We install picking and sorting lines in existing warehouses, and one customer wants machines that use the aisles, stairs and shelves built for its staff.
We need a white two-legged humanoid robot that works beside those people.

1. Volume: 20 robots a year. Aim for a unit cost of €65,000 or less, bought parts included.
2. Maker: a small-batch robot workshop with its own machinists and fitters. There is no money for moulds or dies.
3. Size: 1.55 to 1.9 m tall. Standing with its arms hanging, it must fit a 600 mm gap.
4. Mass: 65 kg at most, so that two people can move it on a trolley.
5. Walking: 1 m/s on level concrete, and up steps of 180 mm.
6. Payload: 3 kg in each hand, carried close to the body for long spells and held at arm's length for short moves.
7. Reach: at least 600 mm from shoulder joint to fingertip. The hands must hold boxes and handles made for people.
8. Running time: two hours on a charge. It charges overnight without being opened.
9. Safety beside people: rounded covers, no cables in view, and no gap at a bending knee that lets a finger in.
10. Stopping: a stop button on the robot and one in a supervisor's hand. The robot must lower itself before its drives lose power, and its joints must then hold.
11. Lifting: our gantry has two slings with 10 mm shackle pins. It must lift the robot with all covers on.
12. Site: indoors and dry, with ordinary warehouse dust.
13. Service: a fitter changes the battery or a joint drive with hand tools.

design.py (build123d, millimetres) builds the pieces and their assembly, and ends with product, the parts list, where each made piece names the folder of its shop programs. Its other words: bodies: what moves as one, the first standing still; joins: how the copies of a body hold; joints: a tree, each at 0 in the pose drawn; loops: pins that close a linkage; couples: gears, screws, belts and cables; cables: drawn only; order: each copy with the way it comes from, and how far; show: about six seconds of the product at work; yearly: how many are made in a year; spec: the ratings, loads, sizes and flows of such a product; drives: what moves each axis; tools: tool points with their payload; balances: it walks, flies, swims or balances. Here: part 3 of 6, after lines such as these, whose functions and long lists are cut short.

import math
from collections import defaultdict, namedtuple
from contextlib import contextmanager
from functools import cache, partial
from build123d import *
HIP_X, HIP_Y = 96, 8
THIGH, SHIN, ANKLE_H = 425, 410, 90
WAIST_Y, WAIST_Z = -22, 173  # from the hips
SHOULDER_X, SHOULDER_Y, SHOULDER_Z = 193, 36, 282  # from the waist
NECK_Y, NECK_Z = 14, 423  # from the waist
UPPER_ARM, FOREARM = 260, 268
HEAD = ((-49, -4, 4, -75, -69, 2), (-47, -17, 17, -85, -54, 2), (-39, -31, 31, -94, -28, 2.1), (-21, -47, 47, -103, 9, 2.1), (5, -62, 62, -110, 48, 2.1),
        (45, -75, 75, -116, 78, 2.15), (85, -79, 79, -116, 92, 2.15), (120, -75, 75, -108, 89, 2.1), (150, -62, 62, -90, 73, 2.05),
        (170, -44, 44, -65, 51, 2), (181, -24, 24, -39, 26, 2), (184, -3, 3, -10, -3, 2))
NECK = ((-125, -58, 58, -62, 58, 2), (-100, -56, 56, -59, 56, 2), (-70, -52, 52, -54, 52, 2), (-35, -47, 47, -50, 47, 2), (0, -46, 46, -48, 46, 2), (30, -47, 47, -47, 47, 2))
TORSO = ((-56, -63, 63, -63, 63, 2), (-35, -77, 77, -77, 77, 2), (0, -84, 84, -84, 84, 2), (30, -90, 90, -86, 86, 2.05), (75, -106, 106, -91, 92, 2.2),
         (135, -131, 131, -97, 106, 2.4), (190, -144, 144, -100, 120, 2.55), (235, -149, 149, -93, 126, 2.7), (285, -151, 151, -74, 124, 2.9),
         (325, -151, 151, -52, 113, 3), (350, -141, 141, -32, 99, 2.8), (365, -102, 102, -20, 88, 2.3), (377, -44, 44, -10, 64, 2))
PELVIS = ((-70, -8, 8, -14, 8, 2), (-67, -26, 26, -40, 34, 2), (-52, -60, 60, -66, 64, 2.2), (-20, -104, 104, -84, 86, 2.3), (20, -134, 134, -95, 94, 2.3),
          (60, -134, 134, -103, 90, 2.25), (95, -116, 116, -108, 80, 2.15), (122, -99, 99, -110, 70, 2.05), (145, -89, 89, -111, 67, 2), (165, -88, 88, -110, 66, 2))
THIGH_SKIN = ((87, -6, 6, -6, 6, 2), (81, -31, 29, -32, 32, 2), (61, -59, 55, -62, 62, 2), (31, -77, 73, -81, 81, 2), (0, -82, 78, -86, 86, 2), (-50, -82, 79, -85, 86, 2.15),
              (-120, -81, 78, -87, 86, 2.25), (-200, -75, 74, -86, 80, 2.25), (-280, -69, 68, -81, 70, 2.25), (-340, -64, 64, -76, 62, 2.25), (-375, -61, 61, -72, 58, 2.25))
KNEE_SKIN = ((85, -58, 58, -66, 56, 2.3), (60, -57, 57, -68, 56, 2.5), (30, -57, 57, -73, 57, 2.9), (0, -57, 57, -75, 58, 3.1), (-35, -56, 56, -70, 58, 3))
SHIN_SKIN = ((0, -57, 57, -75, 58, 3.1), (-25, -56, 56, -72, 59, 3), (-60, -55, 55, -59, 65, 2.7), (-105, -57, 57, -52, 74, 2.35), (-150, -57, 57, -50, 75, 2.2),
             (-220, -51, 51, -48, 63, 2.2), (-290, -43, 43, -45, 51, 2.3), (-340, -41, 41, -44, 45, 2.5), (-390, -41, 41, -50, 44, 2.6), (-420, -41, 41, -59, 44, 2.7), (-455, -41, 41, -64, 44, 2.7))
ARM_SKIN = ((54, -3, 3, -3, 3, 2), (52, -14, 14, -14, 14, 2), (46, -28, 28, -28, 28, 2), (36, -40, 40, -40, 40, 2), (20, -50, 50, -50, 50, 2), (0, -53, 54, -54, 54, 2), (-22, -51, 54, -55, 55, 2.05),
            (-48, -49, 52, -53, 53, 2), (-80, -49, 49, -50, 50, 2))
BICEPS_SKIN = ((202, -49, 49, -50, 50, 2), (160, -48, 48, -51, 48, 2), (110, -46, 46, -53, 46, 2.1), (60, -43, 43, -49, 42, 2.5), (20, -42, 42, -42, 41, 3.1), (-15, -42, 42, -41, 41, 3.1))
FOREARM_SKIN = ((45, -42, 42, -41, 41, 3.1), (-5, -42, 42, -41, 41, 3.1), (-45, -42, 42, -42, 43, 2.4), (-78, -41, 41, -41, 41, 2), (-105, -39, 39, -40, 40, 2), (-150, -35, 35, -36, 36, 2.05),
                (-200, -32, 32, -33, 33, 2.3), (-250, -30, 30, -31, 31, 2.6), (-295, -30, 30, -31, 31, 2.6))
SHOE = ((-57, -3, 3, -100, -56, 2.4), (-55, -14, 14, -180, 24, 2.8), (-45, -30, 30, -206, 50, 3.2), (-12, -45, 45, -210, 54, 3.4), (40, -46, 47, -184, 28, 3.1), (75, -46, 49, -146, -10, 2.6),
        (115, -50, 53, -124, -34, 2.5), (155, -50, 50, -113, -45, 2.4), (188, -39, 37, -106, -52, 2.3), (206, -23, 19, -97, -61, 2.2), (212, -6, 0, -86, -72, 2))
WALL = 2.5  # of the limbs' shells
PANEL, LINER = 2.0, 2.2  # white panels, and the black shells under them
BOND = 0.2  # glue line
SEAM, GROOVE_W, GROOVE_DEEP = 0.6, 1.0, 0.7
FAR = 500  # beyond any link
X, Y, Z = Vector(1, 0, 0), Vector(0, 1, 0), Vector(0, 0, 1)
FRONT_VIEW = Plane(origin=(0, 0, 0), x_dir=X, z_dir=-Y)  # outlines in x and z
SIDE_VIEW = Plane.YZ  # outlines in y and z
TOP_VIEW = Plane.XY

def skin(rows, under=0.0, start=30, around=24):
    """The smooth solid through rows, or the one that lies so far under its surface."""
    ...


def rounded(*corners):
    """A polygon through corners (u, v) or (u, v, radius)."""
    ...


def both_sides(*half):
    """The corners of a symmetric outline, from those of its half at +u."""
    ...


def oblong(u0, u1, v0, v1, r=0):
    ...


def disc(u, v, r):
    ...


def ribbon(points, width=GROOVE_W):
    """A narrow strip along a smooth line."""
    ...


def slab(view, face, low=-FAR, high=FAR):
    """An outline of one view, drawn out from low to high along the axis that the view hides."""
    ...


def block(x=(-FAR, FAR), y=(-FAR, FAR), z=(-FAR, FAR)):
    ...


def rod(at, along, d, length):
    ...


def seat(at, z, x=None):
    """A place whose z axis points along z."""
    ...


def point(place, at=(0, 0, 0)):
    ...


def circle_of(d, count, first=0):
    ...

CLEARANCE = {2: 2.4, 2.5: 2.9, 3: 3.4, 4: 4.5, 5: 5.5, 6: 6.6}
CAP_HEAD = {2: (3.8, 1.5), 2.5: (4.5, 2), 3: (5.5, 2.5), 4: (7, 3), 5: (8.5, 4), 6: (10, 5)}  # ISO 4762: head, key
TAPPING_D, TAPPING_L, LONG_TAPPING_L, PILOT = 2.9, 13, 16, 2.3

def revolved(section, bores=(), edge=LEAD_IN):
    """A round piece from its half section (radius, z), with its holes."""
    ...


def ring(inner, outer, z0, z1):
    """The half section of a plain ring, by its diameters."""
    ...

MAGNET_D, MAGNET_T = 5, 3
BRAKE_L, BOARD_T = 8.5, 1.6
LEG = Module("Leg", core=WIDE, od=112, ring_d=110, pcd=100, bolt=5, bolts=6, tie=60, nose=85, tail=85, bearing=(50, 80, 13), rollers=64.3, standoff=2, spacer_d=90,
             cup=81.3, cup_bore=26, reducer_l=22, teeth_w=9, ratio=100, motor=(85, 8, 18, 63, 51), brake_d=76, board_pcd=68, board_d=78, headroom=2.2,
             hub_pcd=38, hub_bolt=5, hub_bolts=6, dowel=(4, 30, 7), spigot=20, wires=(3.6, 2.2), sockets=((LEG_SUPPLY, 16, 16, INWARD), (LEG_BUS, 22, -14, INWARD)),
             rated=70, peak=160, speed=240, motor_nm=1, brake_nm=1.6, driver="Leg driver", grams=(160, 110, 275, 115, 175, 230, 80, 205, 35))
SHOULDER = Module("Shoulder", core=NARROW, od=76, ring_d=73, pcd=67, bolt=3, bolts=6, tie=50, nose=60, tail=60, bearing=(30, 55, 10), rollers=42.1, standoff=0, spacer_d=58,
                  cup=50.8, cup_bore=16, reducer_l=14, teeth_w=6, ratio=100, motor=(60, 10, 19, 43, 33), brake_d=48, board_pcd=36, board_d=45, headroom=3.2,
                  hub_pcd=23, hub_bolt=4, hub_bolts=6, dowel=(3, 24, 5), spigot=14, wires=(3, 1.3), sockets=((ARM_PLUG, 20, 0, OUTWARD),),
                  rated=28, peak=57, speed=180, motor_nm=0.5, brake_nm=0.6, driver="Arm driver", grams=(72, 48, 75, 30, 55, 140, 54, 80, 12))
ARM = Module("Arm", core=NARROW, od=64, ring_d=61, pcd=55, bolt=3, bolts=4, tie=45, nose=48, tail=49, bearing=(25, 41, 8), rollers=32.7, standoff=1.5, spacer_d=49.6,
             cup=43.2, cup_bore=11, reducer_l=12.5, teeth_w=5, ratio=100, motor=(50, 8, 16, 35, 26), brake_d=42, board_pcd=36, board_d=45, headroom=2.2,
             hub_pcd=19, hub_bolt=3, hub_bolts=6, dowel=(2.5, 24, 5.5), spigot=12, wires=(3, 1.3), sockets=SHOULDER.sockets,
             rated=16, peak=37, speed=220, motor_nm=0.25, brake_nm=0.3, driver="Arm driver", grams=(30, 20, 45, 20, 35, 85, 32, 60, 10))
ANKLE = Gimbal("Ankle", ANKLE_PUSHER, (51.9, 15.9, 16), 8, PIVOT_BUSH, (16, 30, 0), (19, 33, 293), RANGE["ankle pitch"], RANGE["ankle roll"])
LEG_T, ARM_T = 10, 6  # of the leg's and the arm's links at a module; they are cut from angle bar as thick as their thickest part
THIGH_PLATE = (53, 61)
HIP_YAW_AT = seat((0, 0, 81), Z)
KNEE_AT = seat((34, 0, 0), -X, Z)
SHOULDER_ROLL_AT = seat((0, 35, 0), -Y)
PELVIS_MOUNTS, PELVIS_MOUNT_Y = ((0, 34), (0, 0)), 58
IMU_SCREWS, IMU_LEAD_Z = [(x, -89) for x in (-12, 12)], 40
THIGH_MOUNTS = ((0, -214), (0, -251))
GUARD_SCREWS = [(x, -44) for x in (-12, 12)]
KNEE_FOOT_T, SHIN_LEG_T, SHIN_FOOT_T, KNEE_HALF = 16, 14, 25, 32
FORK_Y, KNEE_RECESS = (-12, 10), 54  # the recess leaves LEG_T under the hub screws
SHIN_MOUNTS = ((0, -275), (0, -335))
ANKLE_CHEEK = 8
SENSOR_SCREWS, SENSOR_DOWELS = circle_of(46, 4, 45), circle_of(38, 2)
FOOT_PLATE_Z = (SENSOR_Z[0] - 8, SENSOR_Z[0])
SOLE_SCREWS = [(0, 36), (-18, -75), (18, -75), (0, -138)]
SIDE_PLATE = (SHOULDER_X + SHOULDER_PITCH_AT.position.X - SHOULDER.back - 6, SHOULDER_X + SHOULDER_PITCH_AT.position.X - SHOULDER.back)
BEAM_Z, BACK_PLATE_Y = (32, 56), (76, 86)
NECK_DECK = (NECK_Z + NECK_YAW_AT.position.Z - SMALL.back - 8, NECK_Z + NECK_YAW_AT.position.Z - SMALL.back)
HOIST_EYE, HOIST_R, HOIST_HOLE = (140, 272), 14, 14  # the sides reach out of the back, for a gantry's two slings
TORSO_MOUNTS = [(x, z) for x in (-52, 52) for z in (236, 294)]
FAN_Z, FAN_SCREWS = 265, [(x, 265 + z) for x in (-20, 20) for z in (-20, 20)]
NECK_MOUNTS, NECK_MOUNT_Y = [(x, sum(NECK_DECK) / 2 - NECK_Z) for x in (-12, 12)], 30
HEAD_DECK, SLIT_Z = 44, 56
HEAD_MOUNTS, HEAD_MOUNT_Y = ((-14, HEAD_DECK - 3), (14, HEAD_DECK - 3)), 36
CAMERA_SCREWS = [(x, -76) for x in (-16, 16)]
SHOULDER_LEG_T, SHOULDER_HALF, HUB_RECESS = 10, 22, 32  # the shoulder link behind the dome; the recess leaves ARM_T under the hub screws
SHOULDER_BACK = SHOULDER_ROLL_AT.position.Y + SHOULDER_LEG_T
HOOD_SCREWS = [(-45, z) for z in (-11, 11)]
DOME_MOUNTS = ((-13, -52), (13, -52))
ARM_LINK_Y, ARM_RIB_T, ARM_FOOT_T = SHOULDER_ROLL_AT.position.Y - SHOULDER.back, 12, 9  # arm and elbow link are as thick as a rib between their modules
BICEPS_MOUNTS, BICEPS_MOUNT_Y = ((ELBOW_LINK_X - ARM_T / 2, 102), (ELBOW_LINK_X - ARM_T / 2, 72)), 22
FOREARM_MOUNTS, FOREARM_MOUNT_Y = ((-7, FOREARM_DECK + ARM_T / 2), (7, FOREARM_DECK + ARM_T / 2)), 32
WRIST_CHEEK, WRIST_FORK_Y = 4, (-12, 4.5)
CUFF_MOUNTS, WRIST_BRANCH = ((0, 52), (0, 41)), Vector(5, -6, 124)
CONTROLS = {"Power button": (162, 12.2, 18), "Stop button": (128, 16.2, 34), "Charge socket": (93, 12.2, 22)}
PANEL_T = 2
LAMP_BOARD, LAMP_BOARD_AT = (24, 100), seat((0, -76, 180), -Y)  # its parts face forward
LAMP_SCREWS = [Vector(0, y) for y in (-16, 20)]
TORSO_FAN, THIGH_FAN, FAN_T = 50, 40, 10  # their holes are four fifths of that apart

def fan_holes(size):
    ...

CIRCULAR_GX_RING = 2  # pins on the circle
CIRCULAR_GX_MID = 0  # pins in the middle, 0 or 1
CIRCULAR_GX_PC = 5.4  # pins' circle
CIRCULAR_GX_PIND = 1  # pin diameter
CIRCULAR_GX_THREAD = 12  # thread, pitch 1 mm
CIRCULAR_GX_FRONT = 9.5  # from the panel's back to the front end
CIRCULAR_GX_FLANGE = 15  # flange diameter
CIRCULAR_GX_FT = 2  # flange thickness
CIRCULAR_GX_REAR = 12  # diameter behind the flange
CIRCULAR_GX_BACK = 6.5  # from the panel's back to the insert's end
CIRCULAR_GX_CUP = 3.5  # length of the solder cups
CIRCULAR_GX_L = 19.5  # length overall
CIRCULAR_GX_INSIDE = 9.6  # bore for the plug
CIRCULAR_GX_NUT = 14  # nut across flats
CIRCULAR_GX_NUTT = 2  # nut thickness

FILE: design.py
def make_circular_gx_shell():
    with BuildPart() as shell:
        with BuildSketch(Plane.XY.offset(-CIRCULAR_GX_BACK)):
            Circle(CIRCULAR_GX_REAR / 2)
        extrude(amount=CIRCULAR_GX_BACK)
        with BuildSketch(Plane.XY.offset(-CIRCULAR_GX_FT)):
            Circle(CIRCULAR_GX_FLANGE / 2)
        extrude(amount=CIRCULAR_GX_FT)
        with BuildSketch():
            Circle(CIRCULAR_GX_THREAD / 2)
        extrude(amount=CIRCULAR_GX_FRONT)
        chamfer(shell.faces().sort_by(Axis.Z)[-1].edges(), 0.4)
        Cylinder(CIRCULAR_GX_INSIDE / 2, 3 * CIRCULAR_GX_L, mode=Mode.SUBTRACT)
        with Locations((0, CIRCULAR_GX_INSIDE / 2, 0)):  # the slot for the plug's key
            Box(2.2, 1.2, CIRCULAR_GX_FRONT + 1, align=(Align.CENTER, Align.CENTER, Align.MIN), mode=Mode.SUBTRACT)
    return shell.part


def make_circular_gx_insert():
    with BuildPart() as insert:
        with Locations((0, 0, -CIRCULAR_GX_BACK)):
            Cylinder(CIRCULAR_GX_INSIDE / 2 - 0.03, CIRCULAR_GX_BACK + 1, align=(Align.CENTER, Align.CENTER, Align.MIN))
        with PolarLocations(CIRCULAR_GX_PC / 2, CIRCULAR_GX_RING, start_angle=90 + 180 / CIRCULAR_GX_RING):
            Cylinder(CIRCULAR_GX_PIND / 2 + 0.03, 3 * CIRCULAR_GX_L, mode=Mode.SUBTRACT)
        if CIRCULAR_GX_MID:
            Cylinder(CIRCULAR_GX_PIND / 2 + 0.03, 3 * CIRCULAR_GX_L, mode=Mode.SUBTRACT)
    return insert.part


def make_circular_gx_pins():
    with BuildPart() as pins:
        with BuildSketch(Plane.XY.offset(-CIRCULAR_GX_BACK - CIRCULAR_GX_CUP)) as ends:
            with PolarLocations(CIRCULAR_GX_PC / 2, CIRCULAR_GX_RING, start_angle=90 + 180 / CIRCULAR_GX_RING):
                Circle(CIRCULAR_GX_PIND / 2)
            if CIRCULAR_GX_MID:
                Circle(CIRCULAR_GX_PIND / 2)
        extrude(amount=CIRCULAR_GX_L - 2)
        chamfer(pins.faces().group_by(Axis.Z)[-1].edges(), 0.2 * CIRCULAR_GX_PIND)
        with BuildSketch(Plane.XY.offset(-CIRCULAR_GX_BACK - CIRCULAR_GX_CUP)):  # hollow ends for the solder
            with PolarLocations(CIRCULAR_GX_PC / 2, CIRCULAR_GX_RING, start_angle=90 + 180 / CIRCULAR_GX_RING):
                Circle(0.32 * CIRCULAR_GX_PIND)
            if CIRCULAR_GX_MID:
                Circle(0.32 * CIRCULAR_GX_PIND)
        extrude(amount=CIRCULAR_GX_CUP - 0.5, mode=Mode.SUBTRACT)
    return pins.part


def make_circular_gx_nut():
    with BuildPart() as nut:
        with BuildSketch(Plane.XY.offset(2)):
            RegularPolygon(CIRCULAR_GX_NUT / 2, 6, major_radius=False)
            Circle(CIRCULAR_GX_THREAD / 2 + 0.04, mode=Mode.SUBTRACT)
        extrude(amount=CIRCULAR_GX_NUTT)
    return nut.part


def make_inertial_sensor():
    with BuildPart() as unit:
        add([block((-16, 16), (-93.5, -84.5), (0, 3)), block((-8, 8), (-95, -84.5), (0, 14))])
        add([rod((x, y, 0), Z, CLEARANCE[3], 3) for x, y in IMU_SCREWS], mode=Mode.SUBTRACT)
    return unit.part


LENS_X, LENS_BARREL, LENS_Y, LENS_TILT = 24, 5, -112, 20


def make_camera():
    """A stereo pair that sees 90 degrees from top to bottom, tilted down. Its barrels reach through the slit and keep the strip's light out"""
    strips = [oblong(-19, 19, -108, -90), *(rounded((s * 29, -90), (s * 29, -104), (s * 46, -94), (s * 46, -88), (s * 29, -88)) for s in (1, -1))]
    with BuildPart() as camera:
        add(slab(FRONT_VIEW, oblong(-36, 36, HEAD_DECK, HEAD_DECK + 23, 4), -90, -68))
        add([rod((s * LENS_X, -90, SLIT_Z), -Y, LENS_BARREL, 30) for s in (1, -1)] + [slab(TOP_VIEW, strip, SLIT_Z - 3, SLIT_Z + 3) for strip in strips])
        add(Pos(0, LENS_Y, SLIT_Z) * Rot(LENS_TILT, 0, 0) * block(y=(-20, 0), z=(-8, 8)), mode=Mode.SUBTRACT)
        add([rod((x, y, HEAD_DECK), Z, 3, 7) for x, y in CAMERA_SCREWS], mode=Mode.SUBTRACT)
    return camera.part


# ================================================================ shells
# A back half is screwed to its link at "mounts" and to its front half at "ties", all from behind
Cover = namedtuple("Cover", "rows mounts mount_y ties parting depth", defaults=[((0, -FAR), (0, FAR)), WALL / 2])
FRONT, BACK = -1, 1
POST_D, SINK_D, MOUNT_FLOOR, TIE_FLOOR = 9, 6.2, 4, 3


def parting_y(cover, z):
    (y0, z0), (y1, z1) = next(pair for pair in zip(cover.parting, cover.parting[1:]) if pair[0][1] <= z <= pair[1][1])
    return y0 + (y1 - y0) * (z - z0) / (z1 - z0)


def other_side(cover, side):
    """All that belongs to the opposite half, and the seam."""
    return slab(SIDE_VIEW, rounded(*[(y + side * SEAM / 2, z) for y, z in cover.parting], (-side * FAR, FAR), (-side * FAR, -FAR)))


def ties_of(cover):
    return [Vector(x, parting_y(cover, z), z) for x, z in cover.ties]


def mounts_of(cover):
    return [Vector(x, cover.mount_y, z) for x, z in cover.mounts]


def screw_ways(cover):
    """Counterbores of a back half."""
    return [rod(p + Y * floor, Y, SINK_D, FAR) for places, floor in ((ties_of(cover), TIE_FLOOR), (mounts_of(cover), MOUNT_FLOOR)) for p in places]


def layer(rows, outer, inner, cuts, start=30):
    """The skin between two depths, less the cuts."""
    with BuildPart() as shell:
        add(skin(rows, outer, start))
        for cut in cuts:
            add(cut, mode=Mode.SUBTRACT)
        add(skin(rows, inner, start), mode=Mode.SUBTRACT)
    return shell.part


def grooves(rows, blades, under=0.0, start=30):
    """Seam lines: what lies of thin blades above the grooves' floor."""
    return [piece for blade in blades for piece in blade.cut(skin(rows, under + GROOVE_DEEP, start)).solids()]


def finished(shell, cover, side, cuts=(), extra=()):
    """A half shell with its posts, screw holes and seam lines."""
    places = ties_of(cover) + (mounts_of(cover) if side == BACK else [])
    with BuildPart() as half:
        add(shell)
        add([post & skin(cover.rows, cover.depth) for post in [rod(p, Y * side, POST_D, FAR) for p in places] + list(extra)])
        if side == BACK:
            add(screw_ways(cover) + [rod(p - Y, Y, CLEARANCE[3], MOUNT_FLOOR + 2) for p in places], mode=Mode.SUBTRACT)
        else:
            add([rod(p + Y, -Y, PILOT, TAPPING_L - TIE_FLOOR + 2) for p in places], mode=Mode.SUBTRACT)
        for cut in cuts:
            add(cut, mode=Mode.SUBTRACT)
    return half.part


def grooved(shell, cuts):
    with BuildPart() as panel:
        add(shell)
        for cut in cuts:
            add(cut, mode=Mode.SUBTRACT)
    return panel.part


def curve_region(points, *corners):
    """A smooth line, closed by straight ones through the corners."""
    ends = [Vector(*p) for p in (points[-1], *corners, points[0])]
    return Face(Wire([Edge.make_spline([Vector(*p) for p in points]), *(Edge.make_line(a, b) for a, b in zip(ends, ends[1:]))]))


def flipped(points):
    return [(-u, *rest) for u, *rest in points]


def lowered(points, by):
    return [(u, v - by) for u, v in points]


def above(z):
    return block(z=(z, FAR))


def below(z):
    return block(z=(-FAR, z))


def across(y, z, r, low=-FAR, high=FAR):
    """A round cut along x."""
    return slab(SIDE_VIEW, disc(y, z, r), low, high)


def domed(radius, crown, drop, grooves_at, underside):
    """A round cap: its face falls by drop from the crown, with ring grooves; underside runs from the rim inward."""
    height = lambda r: crown - drop * (r / radius) ** 3
    stops = [0, *grooves_at, radius]
    with BuildPart() as cap:
        with BuildSketch(Plane.XZ):
            with BuildLine():
                for a, b in zip(stops, stops[1:]):
                    a, b = a + 0.8 * (a > 0), b - 0.8 * (b < radius)
                    Spline(*[(r, height(r)) for r in (a + (b - a) * k / 3 for k in range(4))])
                for r in grooves_at:
                    Polyline((r - 0.8, height(r - 0.8)), (r - 0.5, height(r) - 0.8), (r + 0.5, height(r) - 0.8), (r + 0.8, height(r + 0.8)))
                Polyline((radius, height(radius)), *underside, (0, crown))
            make_face()
        revolve(axis=Axis.Z)
    return cap.part


# ---------------------------------------------------------------- head and neck
HEAD_COVER = Cover(HEAD, HEAD_MOUNTS, HEAD_MOUNT_Y, ((-34, 128), (34, 128), (-42, 66), (42, 66)), ((50, -FAR), (50, FAR)))
EAR_AT, EAR_R, EAR_X = (-2, 72), 43, (66, 76)
SLIT = (57, 4.5)  # half its width and height
JAW = ((-85, -70), (-75, -45), (-58, -29), (-39, -12), (-29, 8), (-18, 22), (10, 24), (45, 24), (110, 34))
FACE_SEAM = ((-84, -38), (-62, -18), (-47, 10), (-57, 52), (-56, 96), (-33, 129), (4, 139), (24, 128), (26, 108))


def jaw_cut():
    return slab(SIDE_VIEW, curve_region(JAW, (110, -70)))


def slit(less=0.0):
    return slab(FRONT_VIEW, oblong(less - SLIT[0], SLIT[0] - less, SLIT_Z - SLIT[1] + less, SLIT_Z + SLIT[1] - less, 3), -FAR, -40)


def make_face_shell():
    shell = layer(HEAD, 0, WALL, [other_side(HEAD_COVER, FRONT), jaw_cut(), across(*EAR_AT, EAR_R + BOND), slit()])
    return finished(shell, HEAD_COVER, FRONT, grooves(HEAD, [slab(SIDE_VIEW, ribbon(FACE_SEAM))]))


def make_skull_shell():
    return finished(layer(HEAD, 0, WALL, [other_side(HEAD_COVER, BACK), jaw_cut()]), HEAD_COVER, BACK)


def make_light_slit():
    with BuildPart() as lens:
        add(slit(BOND / 2))
        add(skin(HEAD, -0.3), mode=Mode.INTERSECT)
        add(skin(HEAD, WALL + 0.5), mode=Mode.SUBTRACT)
        add([rod((s * LENS_X, 0, SLIT_Z), -Y, LENS_BARREL + 0.4, FAR) for s in (1, -1)], mode=Mode.SUBTRACT)
    return lens.part


def make_ear_disc():
    low, top = EAR_X
    return revolved([(0, top - 3), (EAR_R - 3, top - 3), (EAR_R - 3, low), (EAR_R, low), (EAR_R, top), (25, top), (25, top + 4), (19, top + 5), (14, top + 4), (14, top + 2), (0, top + 2)])


def make_ear_ring():
    top = EAR_X[1]
    with BuildPart() as part:
        with BuildSketch(Plane.XZ):
            add(rounded((25 + BOND, top), (EAR_R - 3, top), (EAR_R - 3, top + 2.5, 1.5), (25 + BOND, top + 5, 1.5)))
        revolve(axis=Axis.Z)
    return part.part


def make_ear_button():
    return domed(10.5, EAR_X[1] + 5.5, 1.5, (), [(10.5, EAR_X[1] + 2), (0, EAR_X[1] + 2)])


NECK_COVER = Cover(NECK, NECK_MOUNTS, NECK_MOUNT_Y, ((-39, -66), (39, -66)))
NECK_TOP, NECK_FOOT = 13, NECK_DECK[1] - NECK_Z + 0.5
TENDONS = (((7, -118), (13, -70), (22, -20), (26, 25)), ((22, -118), (31, -75), (39, -30), (41, 25)))


def neck_sleeve(side):
    """Straddles the neck deck; the yaw link turns inside it."""
    hem = slab(SIDE_VIEW, rounded((-FAR, -118), (-24, -118), (-24, NECK_FOOT), (24, NECK_FOOT), (24, -100), (FAR, -100), (FAR, -FAR), (-FAR, -FAR)))
    blades = [slab(FRONT_VIEW, ribbon(line, 1.6), -FAR, -5) for points in TENDONS for line in (points, flipped(points))] if side == FRONT else []
    seams = grooves(NECK, blades + [block(y=(-15, FAR), z=(-12, -10.5))])
    return finished(layer(NECK, 0, WALL, [other_side(NECK_COVER, side), above(NECK_TOP), hem]), NECK_COVER, side, seams)


# ---------------------------------------------------------------- torso: black shells under white panels
TORSO_COVER = Cover(TORSO, TORSO_MOUNTS, BACK_PLATE_Y[1], [(s * x, z) for x, z in ((84, 78), (118, 180), (100, 338)) for s in (1, -1)],
                    ((0, -FAR), (0, 90), (10, 170), (10, 190), (24, 250), (34, 330), (34, FAR)), PANEL + BOND + LINER / 2)
UNDER = PANEL + BOND
ARMHOLE, ARMHOLE_X, ARM_BORE = (34, 270, 66, 80), 141.5, 51.5  # the oval's middle and half axes
TORSO_HEM = ((-FAR, -19), (-72, -19), (-62, -24), (-40, -29), (-6, -40), (6, -40), (28, -36.5), (58, -36.5), (66, -43), (FAR, -43))  # inside the pelvis; it passes over the yaw module in bowing and leaning
NECKLINE, COLLAR_R = (6, 64, 66), 55
CHEST_WINDOW = ((24, 286), (62, 295), (74, 291, 4), (93, 277, 30), (128, 268), (150, 262), (150, 246), (121, 222, 40), (76, 161, 60), (44, 136, 30), (36, 58, 200), (36, -2, 12))
YOKE = ((66, 400), (66, 318, 30), (72, 294, 10), (93, 279, 25), (160, 264), (160, 400))
FLANK = ((-57, -40), (-55, 42, 22), (-17, 76, 60), (52, 86, 6), (60, -40))
RIB_SEAM = ((74, 162), (83, 128), (70, 74), (53, 28), (47, -6))
RIB_BORDER = ((76, 152), (51, 131, 30), (43, 58, 200), (43, -9, 18))  # round the black panel's lower end
FLANK_SEAM = 26
YOKE_SEAM, YOKE_NOTCH, YOKE_DIMPLE = ((106, 40), (114, 8), (121, -22), (130, -26), (139, -19)), (133, -7), (112, 286)
COLLAR_VENT, COLLAR_VENT_SLOPE = (41, 284.5), 12  # a slot under each side of the collar
CHEST_LINES = (((0, 288), (0, 262), (0, 238)), ((46, 222), (58, 196), (70, 166)), ((112, 272), (108, 244), (104, 206)))
CHEST_RINGS, CHEST_RING_D = ((76, 244), (72, 211)), 22
LAMP_Z, LAMP = 220, (15, 5)
CONSOLE_Y, CONSOLE_Z, CONSOLE_LEAN, TRIM_T = -94, 120, 5, 1
CONSOLE_AT = Pos(0, CONSOLE_Y, CONSOLE_Z) * Rot(90 + CONSOLE_LEAN, 0, 0)  # the flat strip under the lamp, which the trim lies on
CONSOLE = both_sides((23, 86), (20, 0), (15, -62, 20), (0, -78, 6))
TRIM_INSIDE = both_sides((20.5, 90), (17.5, 0), (12.6, -61, 18), (0, -74.4, 4))
INDICATORS, LENS_D = ((-3, 177), (3, 177), (0, 151), (0, 140)), 3
VENTS = range(-18, 19, 6)
SHELL_LEAN, PANEL_LEAN = 45, 30  # the three tallest pieces are drawn as they lie across the printer's room


def leaning(shell, angle):
    with BuildPart() as piece:
        add(shell, rotation=(angle, 0, 0))
    return piece.part


@cache
def on_chest(x, z):
    """A place on the black chest panel, with z pointing out."""
    at, normal = min(skin(TORSO, UNDER).find_intersection_points(Axis((x, 0, z), Y)), key=lambda hit: hit[0].Y)
    return seat(at, normal)


def on_console(x, z):
    return CONSOLE_AT * Pos(x, z - CONSOLE_Z)


def chest_ring_places():
    return [on_chest(s * x, z) for x, z in CHEST_RINGS for s in (1, -1)]


def torso_liner(side):
    with BuildPart() as shell:
        add(skin(TORSO, UNDER))
        add(slab(SIDE_VIEW, rounded(*TORSO_HEM, (FAR, 371), (-FAR, 371)), -ARMHOLE_X, ARMHOLE_X), mode=Mode.INTERSECT)
        add(other_side(TORSO_COVER, side), mode=Mode.SUBTRACT)
        add(skin(TORSO, UNDER + LINER) & block((LINER - ARMHOLE_X, ARMHOLE_X - LINER)), mode=Mode.SUBTRACT)
        add([across(SHOULDER_Y, SHOULDER_Z, ARM_BORE, *sorted((s * 120, s * FAR))) for s in (1, -1)], mode=Mode.SUBTRACT)
        add(slab(TOP_VIEW, rounded(*both_sides((COLLAR_R, NECK_Y + COLLAR_R, COLLAR_R if side == BACK else 0), (COLLAR_R, NECK_Y - COLLAR_R - 4, COLLAR_R))), 296, FAR), mode=Mode.SUBTRACT)
    return shell.part

def flank_seams():
    return grooves(TORSO, [block(sorted((s * 60, s * FAR)), (-54, 56), (FLANK_SEAM, FLANK_SEAM + GROOVE_W)) for s in (1, -1)], UNDER)


def hoist_slots():
    z, r = HOIST_EYE[1], HOIST_R + 1
    return [slab(FRONT_VIEW, oblong(*sorted((s * (SIDE_PLATE[0] - 1), s * (SIDE_PLATE[1] + 1))), z - r, z + r, 1), 100, FAR) for s in (1, -1)]


def lamp_window(less=0.0):
    return slab(FRONT_VIEW, oblong(less - LAMP[0], LAMP[0] - less, LAMP_Z - LAMP[1] + less, LAMP_Z + LAMP[1] - less, 4), -FAR, -60)


def make_chest_shell():
    """Shows as the V-shaped panel, the flanks, the collar and the shoulder rings."""
    blades = [slab(FRONT_VIEW, ribbon(line, 1.6), -FAR, -20) for points in CHEST_LINES for line in {points, tuple(flipped(points))}]
    with BuildPart() as shell:
        add(finished(torso_liner(FRONT), TORSO_COVER, FRONT, [*grooves(TORSO, blades, UNDER), flank_seams()]))
        add(slab(FRONT_VIEW, rounded(*both_sides((30, 236, 14), (42, 206, 8))), -FAR, -60).intersect(skin(TORSO, -2)).solids()[0] - skin(TORSO, UNDER + 1))  # the lamp's brow
        add(CONSOLE_AT * slab(TOP_VIEW, rounded(*CONSOLE), -9, 0) - skin(TORSO, UNDER + 1.4))
        add([place * rod((0, 0, -3), Z, CHEST_RING_D - 8.2, 5) for place in chest_ring_places()])  # buttons
        add([place * revolved(ring(CHEST_RING_D - 8.2, CHEST_RING_D + 0.4, -0.8, 5), edge=0) for place in chest_ring_places()], mode=Mode.SUBTRACT)
        add([rod(point(LAMP_BOARD_AT, p + Z * BOARD_T), -Y, 7, FAR) & skin(TORSO, TORSO_COVER.depth) for p in LAMP_SCREWS])
        add([rod(point(LAMP_BOARD_AT, p), -Y, PILOT, TAPPING_L + 1) for p in LAMP_SCREWS], mode=Mode.SUBTRACT)
        add([slab(FRONT_VIEW, Pos(s * COLLAR_VENT[0], COLLAR_VENT[1]) * Rot(0, 0, s * COLLAR_VENT_SLOPE) * oblong(-13, 13, -1.8, 1.8, 1.7), -FAR, -20) for s in (1, -1)], mode=Mode.SUBTRACT)
        add([lamp_window()] + [on_console(x, z) * rod(Z, -Z, LENS_D + 0.1, 12) for x, z in INDICATORS], mode=Mode.SUBTRACT)
    return leaning(shell.part, SHELL_LEAN)


@cache
def control_place(name):
    """On the floor of its well in the back, with z pointing out"""
    at, normal = max(skin(TORSO, UNDER).find_intersection_points(Axis((0, 0, CONTROLS[name][0]), Y)), key=lambda hit: hit[0].Y)
    return seat(at - normal * 3, normal)


def wells(wider, z0, z1):
    return [control_place(name) * rod((0, 0, z0), Z, well + wider, z1 - z0) for name, (_, _, well) in CONTROLS.items()]


def vent(x0, x1):
    return slab(FRONT_VIEW, oblong(x0 - 1.5, x1 + 1.5, FAN_Z - 20, FAN_Z + 20, 1.4), 100, FAR)


def make_back_shell():
    duct = lambda wall: Pos(0, FAN_Z) * oblong(*(s * (TORSO_FAN / 2 + 0.5 + wall) for s in (-1, 1, -1, 1)), 4 + wall)
    with BuildPart() as shell:
        add(finished(torso_liner(BACK), TORSO_COVER, BACK, [vent(VENTS[0], VENTS[-1]), hoist_slots(), flank_seams()]))
        add(slab(FRONT_VIEW, duct(2) - duct(0), BACK_PLATE_Y[1] + FAN_T - 2, FAR) & skin(TORSO, TORSO_COVER.depth))  # from the fan to the slots
        add([cup & skin(TORSO, TORSO_COVER.depth) for cup in wells(5, -PANEL_T, 10)])
        add(wells(0, 0, 20), mode=Mode.SUBTRACT)
        add([control_place(name) * rod(Z, -Z, hole, 2 * PANEL_T) for name, (_, hole, _) in CONTROLS.items()], mode=Mode.SUBTRACT)
    return leaning(shell.part, SHELL_LEAN)


def oval(u, v, a, b):
    return Pos(u, v) * Face(Wire([Edge.make_ellipse(a, b)]))


def torso_openings():
    return [[slab(SIDE_VIEW, oval(*ARMHOLE), *sorted((s * 112, s * FAR))) for s in (1, -1)], slab(TOP_VIEW, oval(0, *NECKLINE), 296, FAR)]


def flanks():
    return [below(-22), slab(SIDE_VIEW, rounded(*FLANK))]


def make_rib_panel():
    window = rounded(*both_sides((160, 400), (160, 250), *CHEST_WINDOW[6:]))
    blades = [slab(FRONT_VIEW, ribbon(line), -FAR, -30) for line in (RIB_SEAM, flipped(RIB_SEAM))]
    inside = rounded(*both_sides((RIB_BORDER[0][0], 200), *RIB_BORDER))
    blades.append(slab(FRONT_VIEW, (offset(inside, GROOVE_W) - inside).face(), -FAR, -30) & below(RIB_BORDER[0][1] - 2))
    return grooved(layer(TORSO, 0, PANEL, [other_side(TORSO_COVER, FRONT), slab(FRONT_VIEW, window), *flanks(), torso_openings()[0]]), [grooves(TORSO, blades)])


def make_collar_panel():
    keep = rounded(*both_sides((64.5, 340), (64.5, 296, 3), (24, 287, 6), (5, 287), (0, 297)))
    with BuildPart() as panel:
        add(slab(FRONT_VIEW, keep, -FAR, -10))
        add(skin(TORSO), mode=Mode.INTERSECT)
        add(torso_openings()[1], mode=Mode.SUBTRACT)
        add(skin(TORSO, PANEL), mode=Mode.SUBTRACT)
    return panel.part


@cache
def make_left_yoke_panel():
    proud = -1.2
    marks = [slab(TOP_VIEW, mark, 316, FAR) for mark in (ribbon(YOKE_SEAM), Pos(*YOKE_NOTCH) * oblong(-4, 4, -1.5, 1.5, 1.4))] + [slab(FRONT_VIEW, disc(*YOKE_DIMPLE, 1.5), -FAR, -20)]
    with BuildPart() as panel:
        add(slab(FRONT_VIEW, rounded(*YOKE)))
        add(skin(TORSO, proud), mode=Mode.INTERSECT)
        for cut in (other_side(TORSO_COVER, FRONT), torso_openings()[0], skin(TORSO, PANEL), grooves(TORSO, marks, proud)):
            add(cut, mode=Mode.SUBTRACT)
    return panel.part


def make_back_panel():
    panel_line = slab(FRONT_VIEW, oblong(-78, 78, 175, 325, 20) - oblong(-77, 77, 176, 324, 19), 60, FAR)
    shell = layer(TORSO, 0, PANEL, [other_side(TORSO_COVER, BACK), *flanks(), *torso_openings()])
    return leaning(grooved(shell, [screw_ways(TORSO_COVER), [vent(x, x) for x in VENTS], wells(2, -5, 20), hoist_slots(), grooves(TORSO, [panel_line])]), PANEL_LEAN)


def chest_ring():
    inner, outer = CHEST_RING_D / 2 - 4, CHEST_RING_D / 2
    return [(inner, -0.8), (outer, -0.8), (outer, 1.4), (outer - 0.8, 2.2), (inner + 0.8, 2.2), (inner, 1.4)], []


def make_chest_lamp():
    with BuildPart() as lens:
        add(lamp_window(BOND / 2))
        add(skin(TORSO, -2.5), mode=Mode.INTERSECT)
        add(skin(TORSO, UNDER + LINER), mode=Mode.SUBTRACT)
    return lens.part


def make_indicator_lens():
    return revolved([(0, -LINER), (LENS_D / 2, -LINER), (LENS_D / 2, 0), (2.4, 0), (2.4, 1), (0, 1)], edge=0.2)


def make_chest_trim():
    with BuildPart() as trim:
        with BuildSketch():
            add(rounded(*CONSOLE))
            add(rounded(*TRIM_INSIDE), mode=Mode.SUBTRACT)
        extrude(amount=TRIM_T, dir=Z)
    return trim.part


# ---------------------------------------------------------------- pelvis
PELVIS_COVER = Cover(PELVIS, PELVIS_MOUNTS, PELVIS_MOUNT_Y, ((-72, 112), (72, 112)), ((0, -FAR), (0, 70), (WAIST_Y, 100), (WAIST_Y, FAR)), UNDER + LINER / 2)
PELVIS_SEAM = ((6, 154), (14, 134), (38, 88))
PELVIS_TOP, HIP_ROOM, HIP_OPEN = 152.5, 88, -32  # the hip covers are open inward of HIP_OPEN
HIP_SWINGS = ((-54, 0), (-65, 7), (-75, 14), (42, 0))  # pitch and spread of the thigh along the ends of its travel
HIP_LINE = ((20, -85), (28, -54), (42, -22), (54, 14), (65, 39), (83, 63), (102, 84), (118, 96), (160, 97))
BELT = ((0, 70), (40, 80), (78, 104), (108, 121))
NAVEL_SCREW = (62, 125)


def hip_room(grown=0):
    """What the hip covers sweep from the knee lifted to the leg swung back; the thighs' inner sides pass outside the pelvis."""
    balls = [Pos(s * HIP_X, 0, 0) * Rot(0, 90, 0) * Solid.make_sphere(HIP_ROOM + grown) for s in (1, -1)]
    leg = lambda turn, s: rod((0, 0, 0), -Z, 2 * HIP_ROOM + 1 + turn / 100, 200) & block(sorted((s * (HIP_OPEN - 5 - turn / 200), s * FAR)))
    return [balls] + [[Pos(s * HIP_X, 0, 0) * Rot(turn, 0, 0) * Rot(0, -s * spread, 0) * leg(turn, s) for s in (1, -1)] for turn, spread in HIP_SWINGS]


def pelvis_liner(side):
    """Shows as the rims round the hips."""
    return finished(layer(PELVIS, UNDER, UNDER + LINER, [other_side(PELVIS_COVER, side), above(140), *hip_room(1 if side == FRONT else 3.5)]), PELVIS_COVER, side)


def pelvis_panel(side):
    legs = [slab(FRONT_VIEW, curve_region(line, (line[-1][0], -85))) for line in (HIP_LINE, flipped(HIP_LINE))]
    belts = [slab(FRONT_VIEW, ribbon(lowered(flipped(BELT[:0:-1]) + list(BELT), by))) for by in (0, 8)]
    dimples = [rod((s * NAVEL_SCREW[0], 0, NAVEL_SCREW[1]), -Y, 5, FAR) for s in (1, -1)] if side == FRONT else screw_ways(PELVIS_COVER)
    shell = layer(PELVIS, 0, PANEL, [other_side(PELVIS_COVER, side), above(PELVIS_TOP), legs, hip_room(2)[0]])
    flank = [grooves(PELVIS, [slab(SIDE_VIEW, ribbon(PELVIS_SEAM))])] if side == BACK else []
    return grooved(shell, [grooves(PELVIS, belts), dimples, *flank])


# ---------------------------------------------------------------- leg
THIGH_COVER = Cover(THIGH_SKIN, THIGH_MOUNTS, THIGH_PLATE[1], [(s * x, z) for x, z in ((62, -200), (61.5, -298)) for s in (1, -1)], ((-14, -FAR), (-14, -113), (14, -98), (14, FAR)))
THIGH_END, LAP = -358, 10
THIGH_TOP_SIDE = ((-100, -9), (-74, -17), (-45, -46), (-16, -76), (12, -87), (42, -74), (62, -50), (100, -38))
THIGH_TOP_FRONT = ((-100, -120), (-76, -108), (-58, -86), (-30, -44), (0, -18), (40, -6), (100, 0))
THIGH_PANEL = ((62, -92), (58, -177), (53, -267), (30, -272), (-20, -268), (-50, -262))
THIGH_BAND = ((54, -248), (20, -253), (-20, -251), (-50, -244))
THIGH_HEM = ((-90, -348), (-60, -350), (-35, -338), (-11, -321), (25, -316), (80, -316))
KNEE_R, KNEE_SPLIT = 62.5, 14  # the discs' opening; degrees below level at which guard and shin meet
KNEE_FOLD = 125  # the backs of thigh and calf are cut away for this bend
THIGH_FAN_Z, THIGH_FAN_DEEP, THIGH_VENTS = -234, 12, range(-15, 16, 6)  # a fan blows the leg's warm air out at the inner back of each thigh


def knee_hollow(up):
    """Behind the plane on which thigh and calf meet, from the knee."""
    slope = math.tan(math.radians(90 - KNEE_FOLD / 2))
    return slab(SIDE_VIEW, rounded((-1.5, 0), (200 * slope - 1.5, 200 * up), (FAR, 200 * up), (FAR, 0)))


def above_thigh_top(by=0):
    return [slab(view, curve_region(lowered(line, by), (100, 100), (-100, 100))) for view, line in ((SIDE_VIEW, THIGH_TOP_SIDE), (FRONT_VIEW, THIGH_TOP_FRONT))]


@cache
def thigh_fan_place(s):
    """On the fan's outer face, with z pointing out; s is 1 on the left leg."""
    out = Vector(-1, 1, 0).normalized()
    at, normal = max(skin(THIGH_SKIN).find_intersection_points(Axis((0, 0, THIGH_FAN_Z), out)), key=lambda hit: hit[0].Y)
    at, normal = (Vector(s * v.X, v.Y, v.Z) for v in (at - normal * THIGH_FAN_DEEP, normal))
    return seat(at, normal, normal.cross(Z))


@cache
def thigh_shell(side):
    cuts = [other_side(THIGH_COVER, side), below(THIGH_END), *above_thigh_top()]
    blades = [slab(SIDE_VIEW, ribbon(THIGH_HEM))]
    if side == FRONT:
        blades += [slab(FRONT_VIEW, ribbon(line), -FAR, -20) for line in (THIGH_PANEL[:3], THIGH_PANEL[2:], THIGH_BAND)]
        return finished(layer(THIGH_SKIN, 0, WALL, cuts), THIGH_COVER, side, grooves(THIGH_SKIN, blades))
    fan, half, bore = thigh_fan_place(1), THIGH_FAN / 2, THIGH_FAN / 2 - 1.5
    with BuildPart() as shell:
        add(finished(layer(THIGH_SKIN, 0, WALL, cuts + [Pos(0, 0, -THIGH) * knee_hollow(1)]), THIGH_COVER, side, grooves(THIGH_SKIN, blades)))
        add(fan * slab(TOP_VIEW, oblong(-half, half, -half, half, 4) - disc(0, 0, bore), 0, 30) & skin(THIGH_SKIN, WALL / 2))
        add([fan * rod(p, Z, PILOT, LONG_TAPPING_L - FAN_T + 0.5) for p in fan_holes(THIGH_FAN)], mode=Mode.SUBTRACT)
        add([fan * slab(TOP_VIEW, oblong(-u, u, v - 2, v + 2, 2), 0, 30) for v in THIGH_VENTS for u in [math.sqrt((bore - 1) ** 2 - v * v)]], mode=Mode.SUBTRACT)
    return shell.part


@cache
def hip_cover(side):
    """Laps under the thigh's shell; its inner side is open, where the pelvis hides it."""
    hem = slab(SIDE_VIEW, curve_region(lowered(THIGH_TOP_SIDE, LAP), (100, -FAR), (-100, -FAR))) & slab(FRONT_VIEW, curve_region(lowered(THIGH_TOP_FRONT, LAP), (100, -FAR), (-100, -FAR)))
    inner = slab(FRONT_VIEW, rounded((-120, 100), (22, 100), (HIP_OPEN, 26, 20), (HIP_OPEN, -130), (-120, -130)))
    tab = slab(FRONT_VIEW, oblong(-120, -4, -60, 0, 8))  # the lap ends blunt
    return layer(THIGH_SKIN, WALL + BOND, WALL + BOND + 2, [other_side(THIGH_COVER, side), inner, hem - tab])


def knee_split(gap):
    return (-100, -100 * math.tan(math.radians(KNEE_SPLIT + gap)))


def make_knee_guard():
    top, tab = THIGH_END + THIGH - SEAM, HIP_YAW_AT.position.Z - KNEE_FOOT_T
    with BuildPart() as guard:
        add(layer(KNEE_SKIN, 0, WALL, [above(top), slab(SIDE_VIEW, rounded(knee_split(-0.3), (0, 0), (-14, 60), (-14, 100), (100, 100), (100, -100), (-100, -100))), across(0, 0, KNEE_R)]))
        add(block((-18, 18), (-FAR, -38), (tab - MOUNT_FLOOR, tab)) & skin(KNEE_SKIN, WALL / 2))
        add([rod((*p, tab), -Z, CLEARANCE[3], MOUNT_FLOOR) for p in GUARD_SCREWS], mode=Mode.SUBTRACT)
        add(grooves(KNEE_SKIN, [block(y=(-FAR, -30), z=(38, 38 + GROOVE_W))]), mode=Mode.SUBTRACT)
    return guard.part


def make_knee_barrel():
    return revolved(ring(LEG.od + 0.2, LEG.od + 4, 1, LEG.back - 0.3))


# Rows of x and radius, a millimetre under the edges of guard and shin shell; the degrees below level between which it lies
KNEE_SKIRT, KNEE_SKIRT_SWEEP = ((-37.5, 63.6), (-30, 68), (-20, 70.6), (-10, 71.4), (0, 71.5), (10, 71.4), (20, 70.6), (27, 69), (33, 66.4)), (KNEE_SPLIT - 9, KNEE_SPLIT + KNEE_FOLD)


def make_knee_skirt():
    """Closes the slot that opens between guard and shin as the knee bends, so that no finger gets under their edges."""
    foot, (first, *_, last) = LEG.od / 2 + 2 + BOND / 2, KNEE_SKIRT
    inside = [(x, r - WALL) for x, r in ((first[0] + 2, first[1] + 1.4), *KNEE_SKIRT[1:-1], (last[0] - 2, last[1] + 1))]
    with BuildPart() as skirt:
        with BuildSketch(Plane.XY):
            with BuildLine():
                Spline(*KNEE_SKIRT)
                Polyline(last, (last[0], foot), (last[0] - 6, foot), (last[0] - 6, foot + 1.5), (inside[-1][0], foot + 1.5), inside[-1])
                Spline(*inside[::-1])
                Polyline(inside[0], (inside[0][0], foot + 1.5), (first[0] + 6, foot + 1.5), (first[0] + 6, foot), (first[0], foot), first)
            make_face()
        revolve(axis=Axis.X, revolution_arc=KNEE_SKIRT_SWEEP[1] - KNEE_SKIRT_SWEEP[0])
    return skirt.part


def magnet_places(pcd):
    """Over three of a circle of six screws."""
    return circle_of(pcd, 3, 90)


def magnet_posts(pcd, z, top, d=8):
    return [rod(p + Z * (z + 0.4), Z, d, top - z - 0.4) for p in magnet_places(pcd)]


def magnet_pockets(pcd, z):
    return [rod(p + Z * z, Z, MAGNET_D + BOND, MAGNET_T + BOND / 2) for p in magnet_places(pcd)]


# Each disc hangs by three magnets on its joint's screws: their circle, their height, and the ring that centres the disc.
KNEE_DISCS = {"Shin side knee disc": (LEG.hub_pcd, KNEE_AT.position.X + LEG_T + LEG.hub_bolt, LEG.hub_pcd + CAP_HEAD[LEG.hub_bolt][0] + 0.6),
              "Thigh side knee disc": (LEG.pcd, LEG.back + LEG_T - KNEE_AT.position.X, LEG.tail + 0.5)}


def knee_disc(pcd, z, pilot, foot, hem, link):
    """foot: of the centring ring. hem: of the rim. link: just clear of the link, which passes under the rim at +x."""
    r = KNEE_R - 1
    roof = lambda d: 60 - 10 * (d / 2 / r) ** 3
    with BuildPart() as cap:
        add(domed(r, 61, 10, (21, 36, 47), [(r, hem), (r - 2, hem), (r - 2, 49.4), (53, 52.1), (46, 54.3), (34, 56.8), (20, 58.2), (0, 58.5)]))
        add(Rot(0, 0, 60) * Solid.revolve(FRONT_VIEW * oblong(pilot / 2, pilot / 2 + 2, foot, roof(pilot + 4)), 240, Axis.Z))
        add([post - rod((0, 0, 0), Z, pilot, FAR) if pcd > pilot else post for post in magnet_posts(pcd, z, roof(pcd + 8))])
        add([block((44, FAR), (-KNEE_HALF - 3, KNEE_HALF + 3), (0, link)), *magnet_pockets(pcd, z)], mode=Mode.SUBTRACT)
    return cap.part


def make_shin_side_knee_disc():
    x = KNEE_AT.position.X
    return knee_disc(*KNEE_DISCS["Shin side knee disc"], x + LEG_T + 0.6, x, x + SHIN_LEG_T + 0.6)


def make_thigh_side_knee_disc():
    x = LEG.back - KNEE_AT.position.X
    return knee_disc(*KNEE_DISCS["Thigh side knee disc"], x + LEG_T + 0.6, x, x + LEG_T + 0.6)


SHIN_COVER = Cover(SHIN_SKIN, SHIN_MOUNTS, FORK_Y[1], ((-45, -140), (45, -140), (0, -305)), ((8, -FAR), (8, FAR)))
ANKLE_LINE = ((-80, -336), (-45, -342), (-35, -358), (-27, -384), (-14, -393), (8, -391), (26, -380), (60, -368))
# From the ankle. The covers' hem passes over force sensor and foot bracket with the foot fully bent and rolled
ANKLE_HEM = ((-100, -6), (-58, -20, 10), (-52, -24.5, 4), (-33, -11.5, 8), (-17, -17.5), (8, -17.5), (8, 8), (24, 8), (24, 22, 6), (100, 22))
SHIN_SEAM = ((8, -70), (24, -130), (25, -190), (17, -262), (9, -321))
SHIN_HEM, SHIN_LINE, SHIN_PLUG, ANKLE_DISC_R = -320, -102, (35, -95), 23


def shin_shell(side):
    top = slab(SIDE_VIEW, rounded(knee_split(0.3), (0, 0), (100, -40), (100, 100), (-100, 100)))
    cuts = [other_side(SHIN_COVER, side), top, across(0, 0, KNEE_R), slab(SIDE_VIEW, curve_region(ANKLE_LINE, (60, -FAR), (-80, -FAR))), across(0, -SHIN, ANKLE_DISC_R + 1)]
    if side == BACK:
        cuts += [across(0, 0, 76, -47.5, 47.5), slab(FRONT_VIEW, rounded(*both_sides((40, 0), (30, -100, 30), (0, -150, 14))), 20, FAR), knee_hollow(-1)]
        seams = grooves(SHIN_SKIN, [slab(SIDE_VIEW, ribbon(SHIN_SEAM))])
    else:
        seams = grooves(SHIN_SKIN, [block(z=(SHIN_HEM, SHIN_HEM + GROOVE_W), y=(-FAR, 20)), block((-36, 27), (-FAR, 0), (SHIN_LINE, SHIN_LINE + GROOVE_W))]) + [shin_plug_place() * rod((0, 0, -5), Z, 12.2, 10)]
    return finished(layer(SHIN_SKIN, 0, WALL, cuts), SHIN_COVER, side, seams)


@cache
def shin_plug_place():
    at, normal = min(skin(SHIN_SKIN).find_intersection_points(Axis((SHIN_PLUG[0], 0, SHIN_PLUG[1]), Y)), key=lambda hit: hit[0].Y)
    return seat(at, normal)


def make_shin_plug():
    return domed(6, 0.8, 0.8, (3,), [(6, -WALL), (0, -WALL)])


def ankle_cover(side):
    hem = Pos(0, 0, -SHIN) * slab(SIDE_VIEW, rounded(*ANKLE_HEM, (100, -FAR), (-100, -FAR)))
    return layer(SHIN_SKIN, WALL + BOND, WALL + BOND + 2, [other_side(SHIN_COVER, side), above(-326 if side == FRONT else -352), hem, slab(SIDE_VIEW, disc(0, -SHIN, ANKLE_DISC_R + BOND) + oblong(-14, 14, -FAR, -SHIN))])


def make_ankle_disc():
    face = ANKLE.cheek + ANKLE_CHEEK
    return domed(ANKLE_DISC_R, face + 5.5, 3, (11, 18), [(ANKLE_DISC_R, face), (6, face), (6, face + 1), (0, face + 1)])


# ---------------------------------------------------------------- shoe
SHOE_AT, SOLE_T = Rot(90, 0, 0), 3
TREAD_Z = SOLE_T - ANKLE_H
SHOE_MOUTH = ((-66, 90), (-66, -12), (-58, -42, 8), (-20, -44, 50), (24, -13, 40), (90, -13), (90, 90))
WELT = ((90, -67), (-55, -67, 100), (-110, -77, 100), (-260, -77))
TREAD = ((-260, -76), (-196, TREAD_Z, 60), (-98, TREAD_Z, 80), (-52, -74, 60), (-22, -73), (-22, TREAD_Z), (90, TREAD_Z))
VAMP_SEAM, APRON_SEAM = ((-90, 0), (-87, -34), (-72, -72)), ((-56, -34), (-76, -48), (-100, -63), (-135, -71), (-215, -73))
TONGUE_SEAM = ((-82, 0), (-81, -20), (-78, -38))
FORE_SOLE = ((-46, -98, 3), (50, -98, 3), (55, -150, 60), (28, -199, 25), (-32, -199, 25), (-54, -150, 60))
HEEL_SOLE = both_sides((45, -22, 2), (44, 22, 40), (22, 55, 22))


def shoe_body(under=0.0):
    return SHOE_AT * skin(SHOE, under, 180)


@cache
def make_left_shoe():
    with BuildPart() as shoe:
        add(shoe_body())
        for cut in (slab(SIDE_VIEW, rounded(*WELT, (-260, -FAR), (90, -FAR))), slab(SIDE_VIEW, rounded(*SHOE_MOUTH)), shoe_body(WALL)):
            add(cut, mode=Mode.SUBTRACT)
        for seam in (VAMP_SEAM, TONGUE_SEAM, APRON_SEAM):
            add(slab(SIDE_VIEW, ribbon(seam)) - shoe_body(GROOVE_DEEP), mode=Mode.SUBTRACT)
    return shoe.part


@cache
def make_left_midsole():
    """With the heel block; the foot plate stands on its four posts."""
    with BuildPart() as sole:
        add(slab(SIDE_VIEW, rounded(*[(y, z - BOND / 2, *r) for y, z, *r in WELT[:-1]], (-230, WELT[-1][1] - BOND / 2), (-230, -81), *TREAD[1:])))
        add(shoe_body(-0.4), mode=Mode.INTERSECT)
        add([rod((*p, FOOT_PLATE_Z[0]), -Z, 15, 16) for p in SOLE_SCREWS])
        add([rod((*p, FOOT_PLATE_Z[0]), -Z, CLEARANCE[4], 7) for p in SOLE_SCREWS] + [rod((*p, FOOT_PLATE_Z[0] - 6), -Z, 8, 30) for p in SOLE_SCREWS], mode=Mode.SUBTRACT)
        add([rod(p + Z * FOOT_PLATE_Z[0], -Z, 10, 30) for p in SENSOR_SCREWS], mode=Mode.SUBTRACT)
    return sole.part


def rubber_sole(outline):
    """With holes for a key: the shoe comes off without peeling it."""
    face = rounded(*outline)
    with BuildPart() as sole:
        with BuildSketch():
            add(face)
            with Locations(*[p for p in SENSOR_SCREWS + [Vector(*p) for p in SOLE_SCREWS] if face.is_inside(p)]):
                Circle(3, mode=Mode.SUBTRACT)
        extrude(amount=SOLE_T, dir=Z)
    return sole.part


# ---------------------------------------------------------------- arm
DOME_COVER = Cover(ARM_SKIN, DOME_MOUNTS, ARM_LINK_Y, ((30, -56), (-30, -60)))
ARM_SEAM, DOME_CAP_R = -68, 40
BICEPS_COVER = Cover(BICEPS_SKIN, BICEPS_MOUNTS, BICEPS_MOUNT_Y, ((-38.5, 136), (38.5, 136)))
FOREARM_COVER = Cover(FOREARM_SKIN, FOREARM_MOUNTS, FOREARM_MOUNT_Y, ((-33, -64), (33, -64)))
CUFF_COVER = Cover(FOREARM_SKIN, [(x, z - FOREARM) for x, z in CUFF_MOUNTS], WRIST_FORK_Y[1], [(s * x, z) for x, z in ((28, -120), (26, -200)) for s in (1, -1)])
ELBOW_R, ELBOW_DISC_R, CREASE = 37, 27, 25  # the forearm's cheeks; degrees from the upper arm's axis to its front edge
DISC_RING_R, ELBOW_RING_X, WRIST_RING_X = 15, 44.8, 30.3
CHEEK_INSIDE = ((39.5, ELBOW_DISC_R), (33.2, ELBOW_R - 0.6))  # x and radius: a cone, so that the cheeks pass over the harness at any bend
FOREARM_SEAM, CUFF_SEAM, CUFF_END, WRIST_DISC_R, WRIST_GUARD_R = -75, -166, -261, 21, 25
CUFF_LINE = ((-45, -170), (-24, -163), (-5, -150), (17, -144), (45, -143))


@cache
def dome_shell(side):
    armpit = slab(SIDE_VIEW, oblong(-27, 56, -54, 34, 12), -FAR, -24)
    cuts = [other_side(DOME_COVER, side), below(ARM_SEAM + SEAM / 2), armpit] + ([rod((0, 20, 0), Y, 2 * DOME_CAP_R + 5, FAR)] if side == BACK else [])
    return finished(layer(ARM_SKIN, 0, WALL, cuts), DOME_COVER, side)


CAP_MAGNETS = (SHOULDER.hub_pcd, SHOULDER_ROLL_AT.position.Y + ARM_T + SHOULDER.hub_bolt)


def make_shoulder_cap():
    """Closes the back of the dome over the shoulder link, which leaves at +x"""
    y, r = SHOULDER_ROLL_AT.position.Y, DOME_CAP_R
    foot, half = SHOULDER_BACK + 0.4, SHOULDER_HALF + 0.5
    with BuildPart() as cap:
        with BuildSketch(Plane.XZ):
            with BuildLine():
                RadiusArc((0, 54), (r, y + 1), 53)
                Polyline((r, y + 1), (r - 4, y + 1), (half + 1, foot), (17, foot), (17, y + 14), (0, y + 16.5), (0, 54))
            make_face()
        revolve(axis=Axis.Z)
        add(magnet_posts(*CAP_MAGNETS, y + 15.5, 8.6))
        add([block((0, FAR), (-half, half), (0, foot)), block((26, FAR), (-half, half)), block((14, FAR), (-3, 3), (0, foot + 3.2)), *magnet_pockets(*CAP_MAGNETS)], mode=Mode.SUBTRACT)
    return cap.part


@cache
def make_left_shoulder_hood():
    """Bridges from the black ring to the dome, which turns under it."""
    x, y = ARMHOLE_X - SHOULDER_X + 1.5, SHOULDER_BACK
    outside, inside = ((x, 58), (-36, 59.5), (-20, 58.4), (-7, 55.9)), ((-7, 54.9), (-20, 55.9), (-36, 57), (x + WALL, 56))
    with BuildPart() as hood:
        with BuildSketch(Plane.XY):
            with BuildLine():
                Spline(*outside)
                Line(outside[-1], inside[0])
                Spline(*inside)
                Polyline(inside[-1], (x + WALL, ARM_BORE), (x, ARM_BORE), outside[0])
            make_face()
        revolve(axis=Axis.X)
        add(slab(FRONT_VIEW, rounded((10, 30), (-14, -4, 30), (-60, -24), (-60, -FAR), (10, -FAR))), mode=Mode.SUBTRACT)
        add([block((x, u + 4.5), (y, 57), (z - 4.5, z + 4.5)) & rod((x, 0, 0), X, 115, 20) for u, z in HOOD_SCREWS])
        add([rod((u, y, z), Y, CLEARANCE[3], MOUNT_FLOOR) for u, z in HOOD_SCREWS] + [rod((u, y + MOUNT_FLOOR, z), Y, SINK_D, 20) for u, z in HOOD_SCREWS], mode=Mode.SUBTRACT)
    return hood.part


def biceps_shell(side):
    crease = slab(SIDE_VIEW, rounded((0, 0.4), (-70, 70 / math.tan(math.radians(CREASE))), (-70, -50), (70, -50), (70, 0.4)))
    cuts = [other_side(BICEPS_COVER, side), above(UPPER_ARM + ARM_SEAM - SEAM / 2), crease, across(0, 0, ELBOW_R)]
    return finished(layer(BICEPS_SKIN, 0, WALL, cuts), BICEPS_COVER, side)


def make_elbow_barrel():
    return revolved([(ARM.od / 2 + 0.1, 1), (ELBOW_R - 2.5, 1), (ELBOW_R - 0.5, 12), (ELBOW_R - 0.5, ARM.back - 10), (ELBOW_R - 2.5, ARM.back - 0.3), (ARM.od / 2 + 0.1, ARM.back - 0.3)])
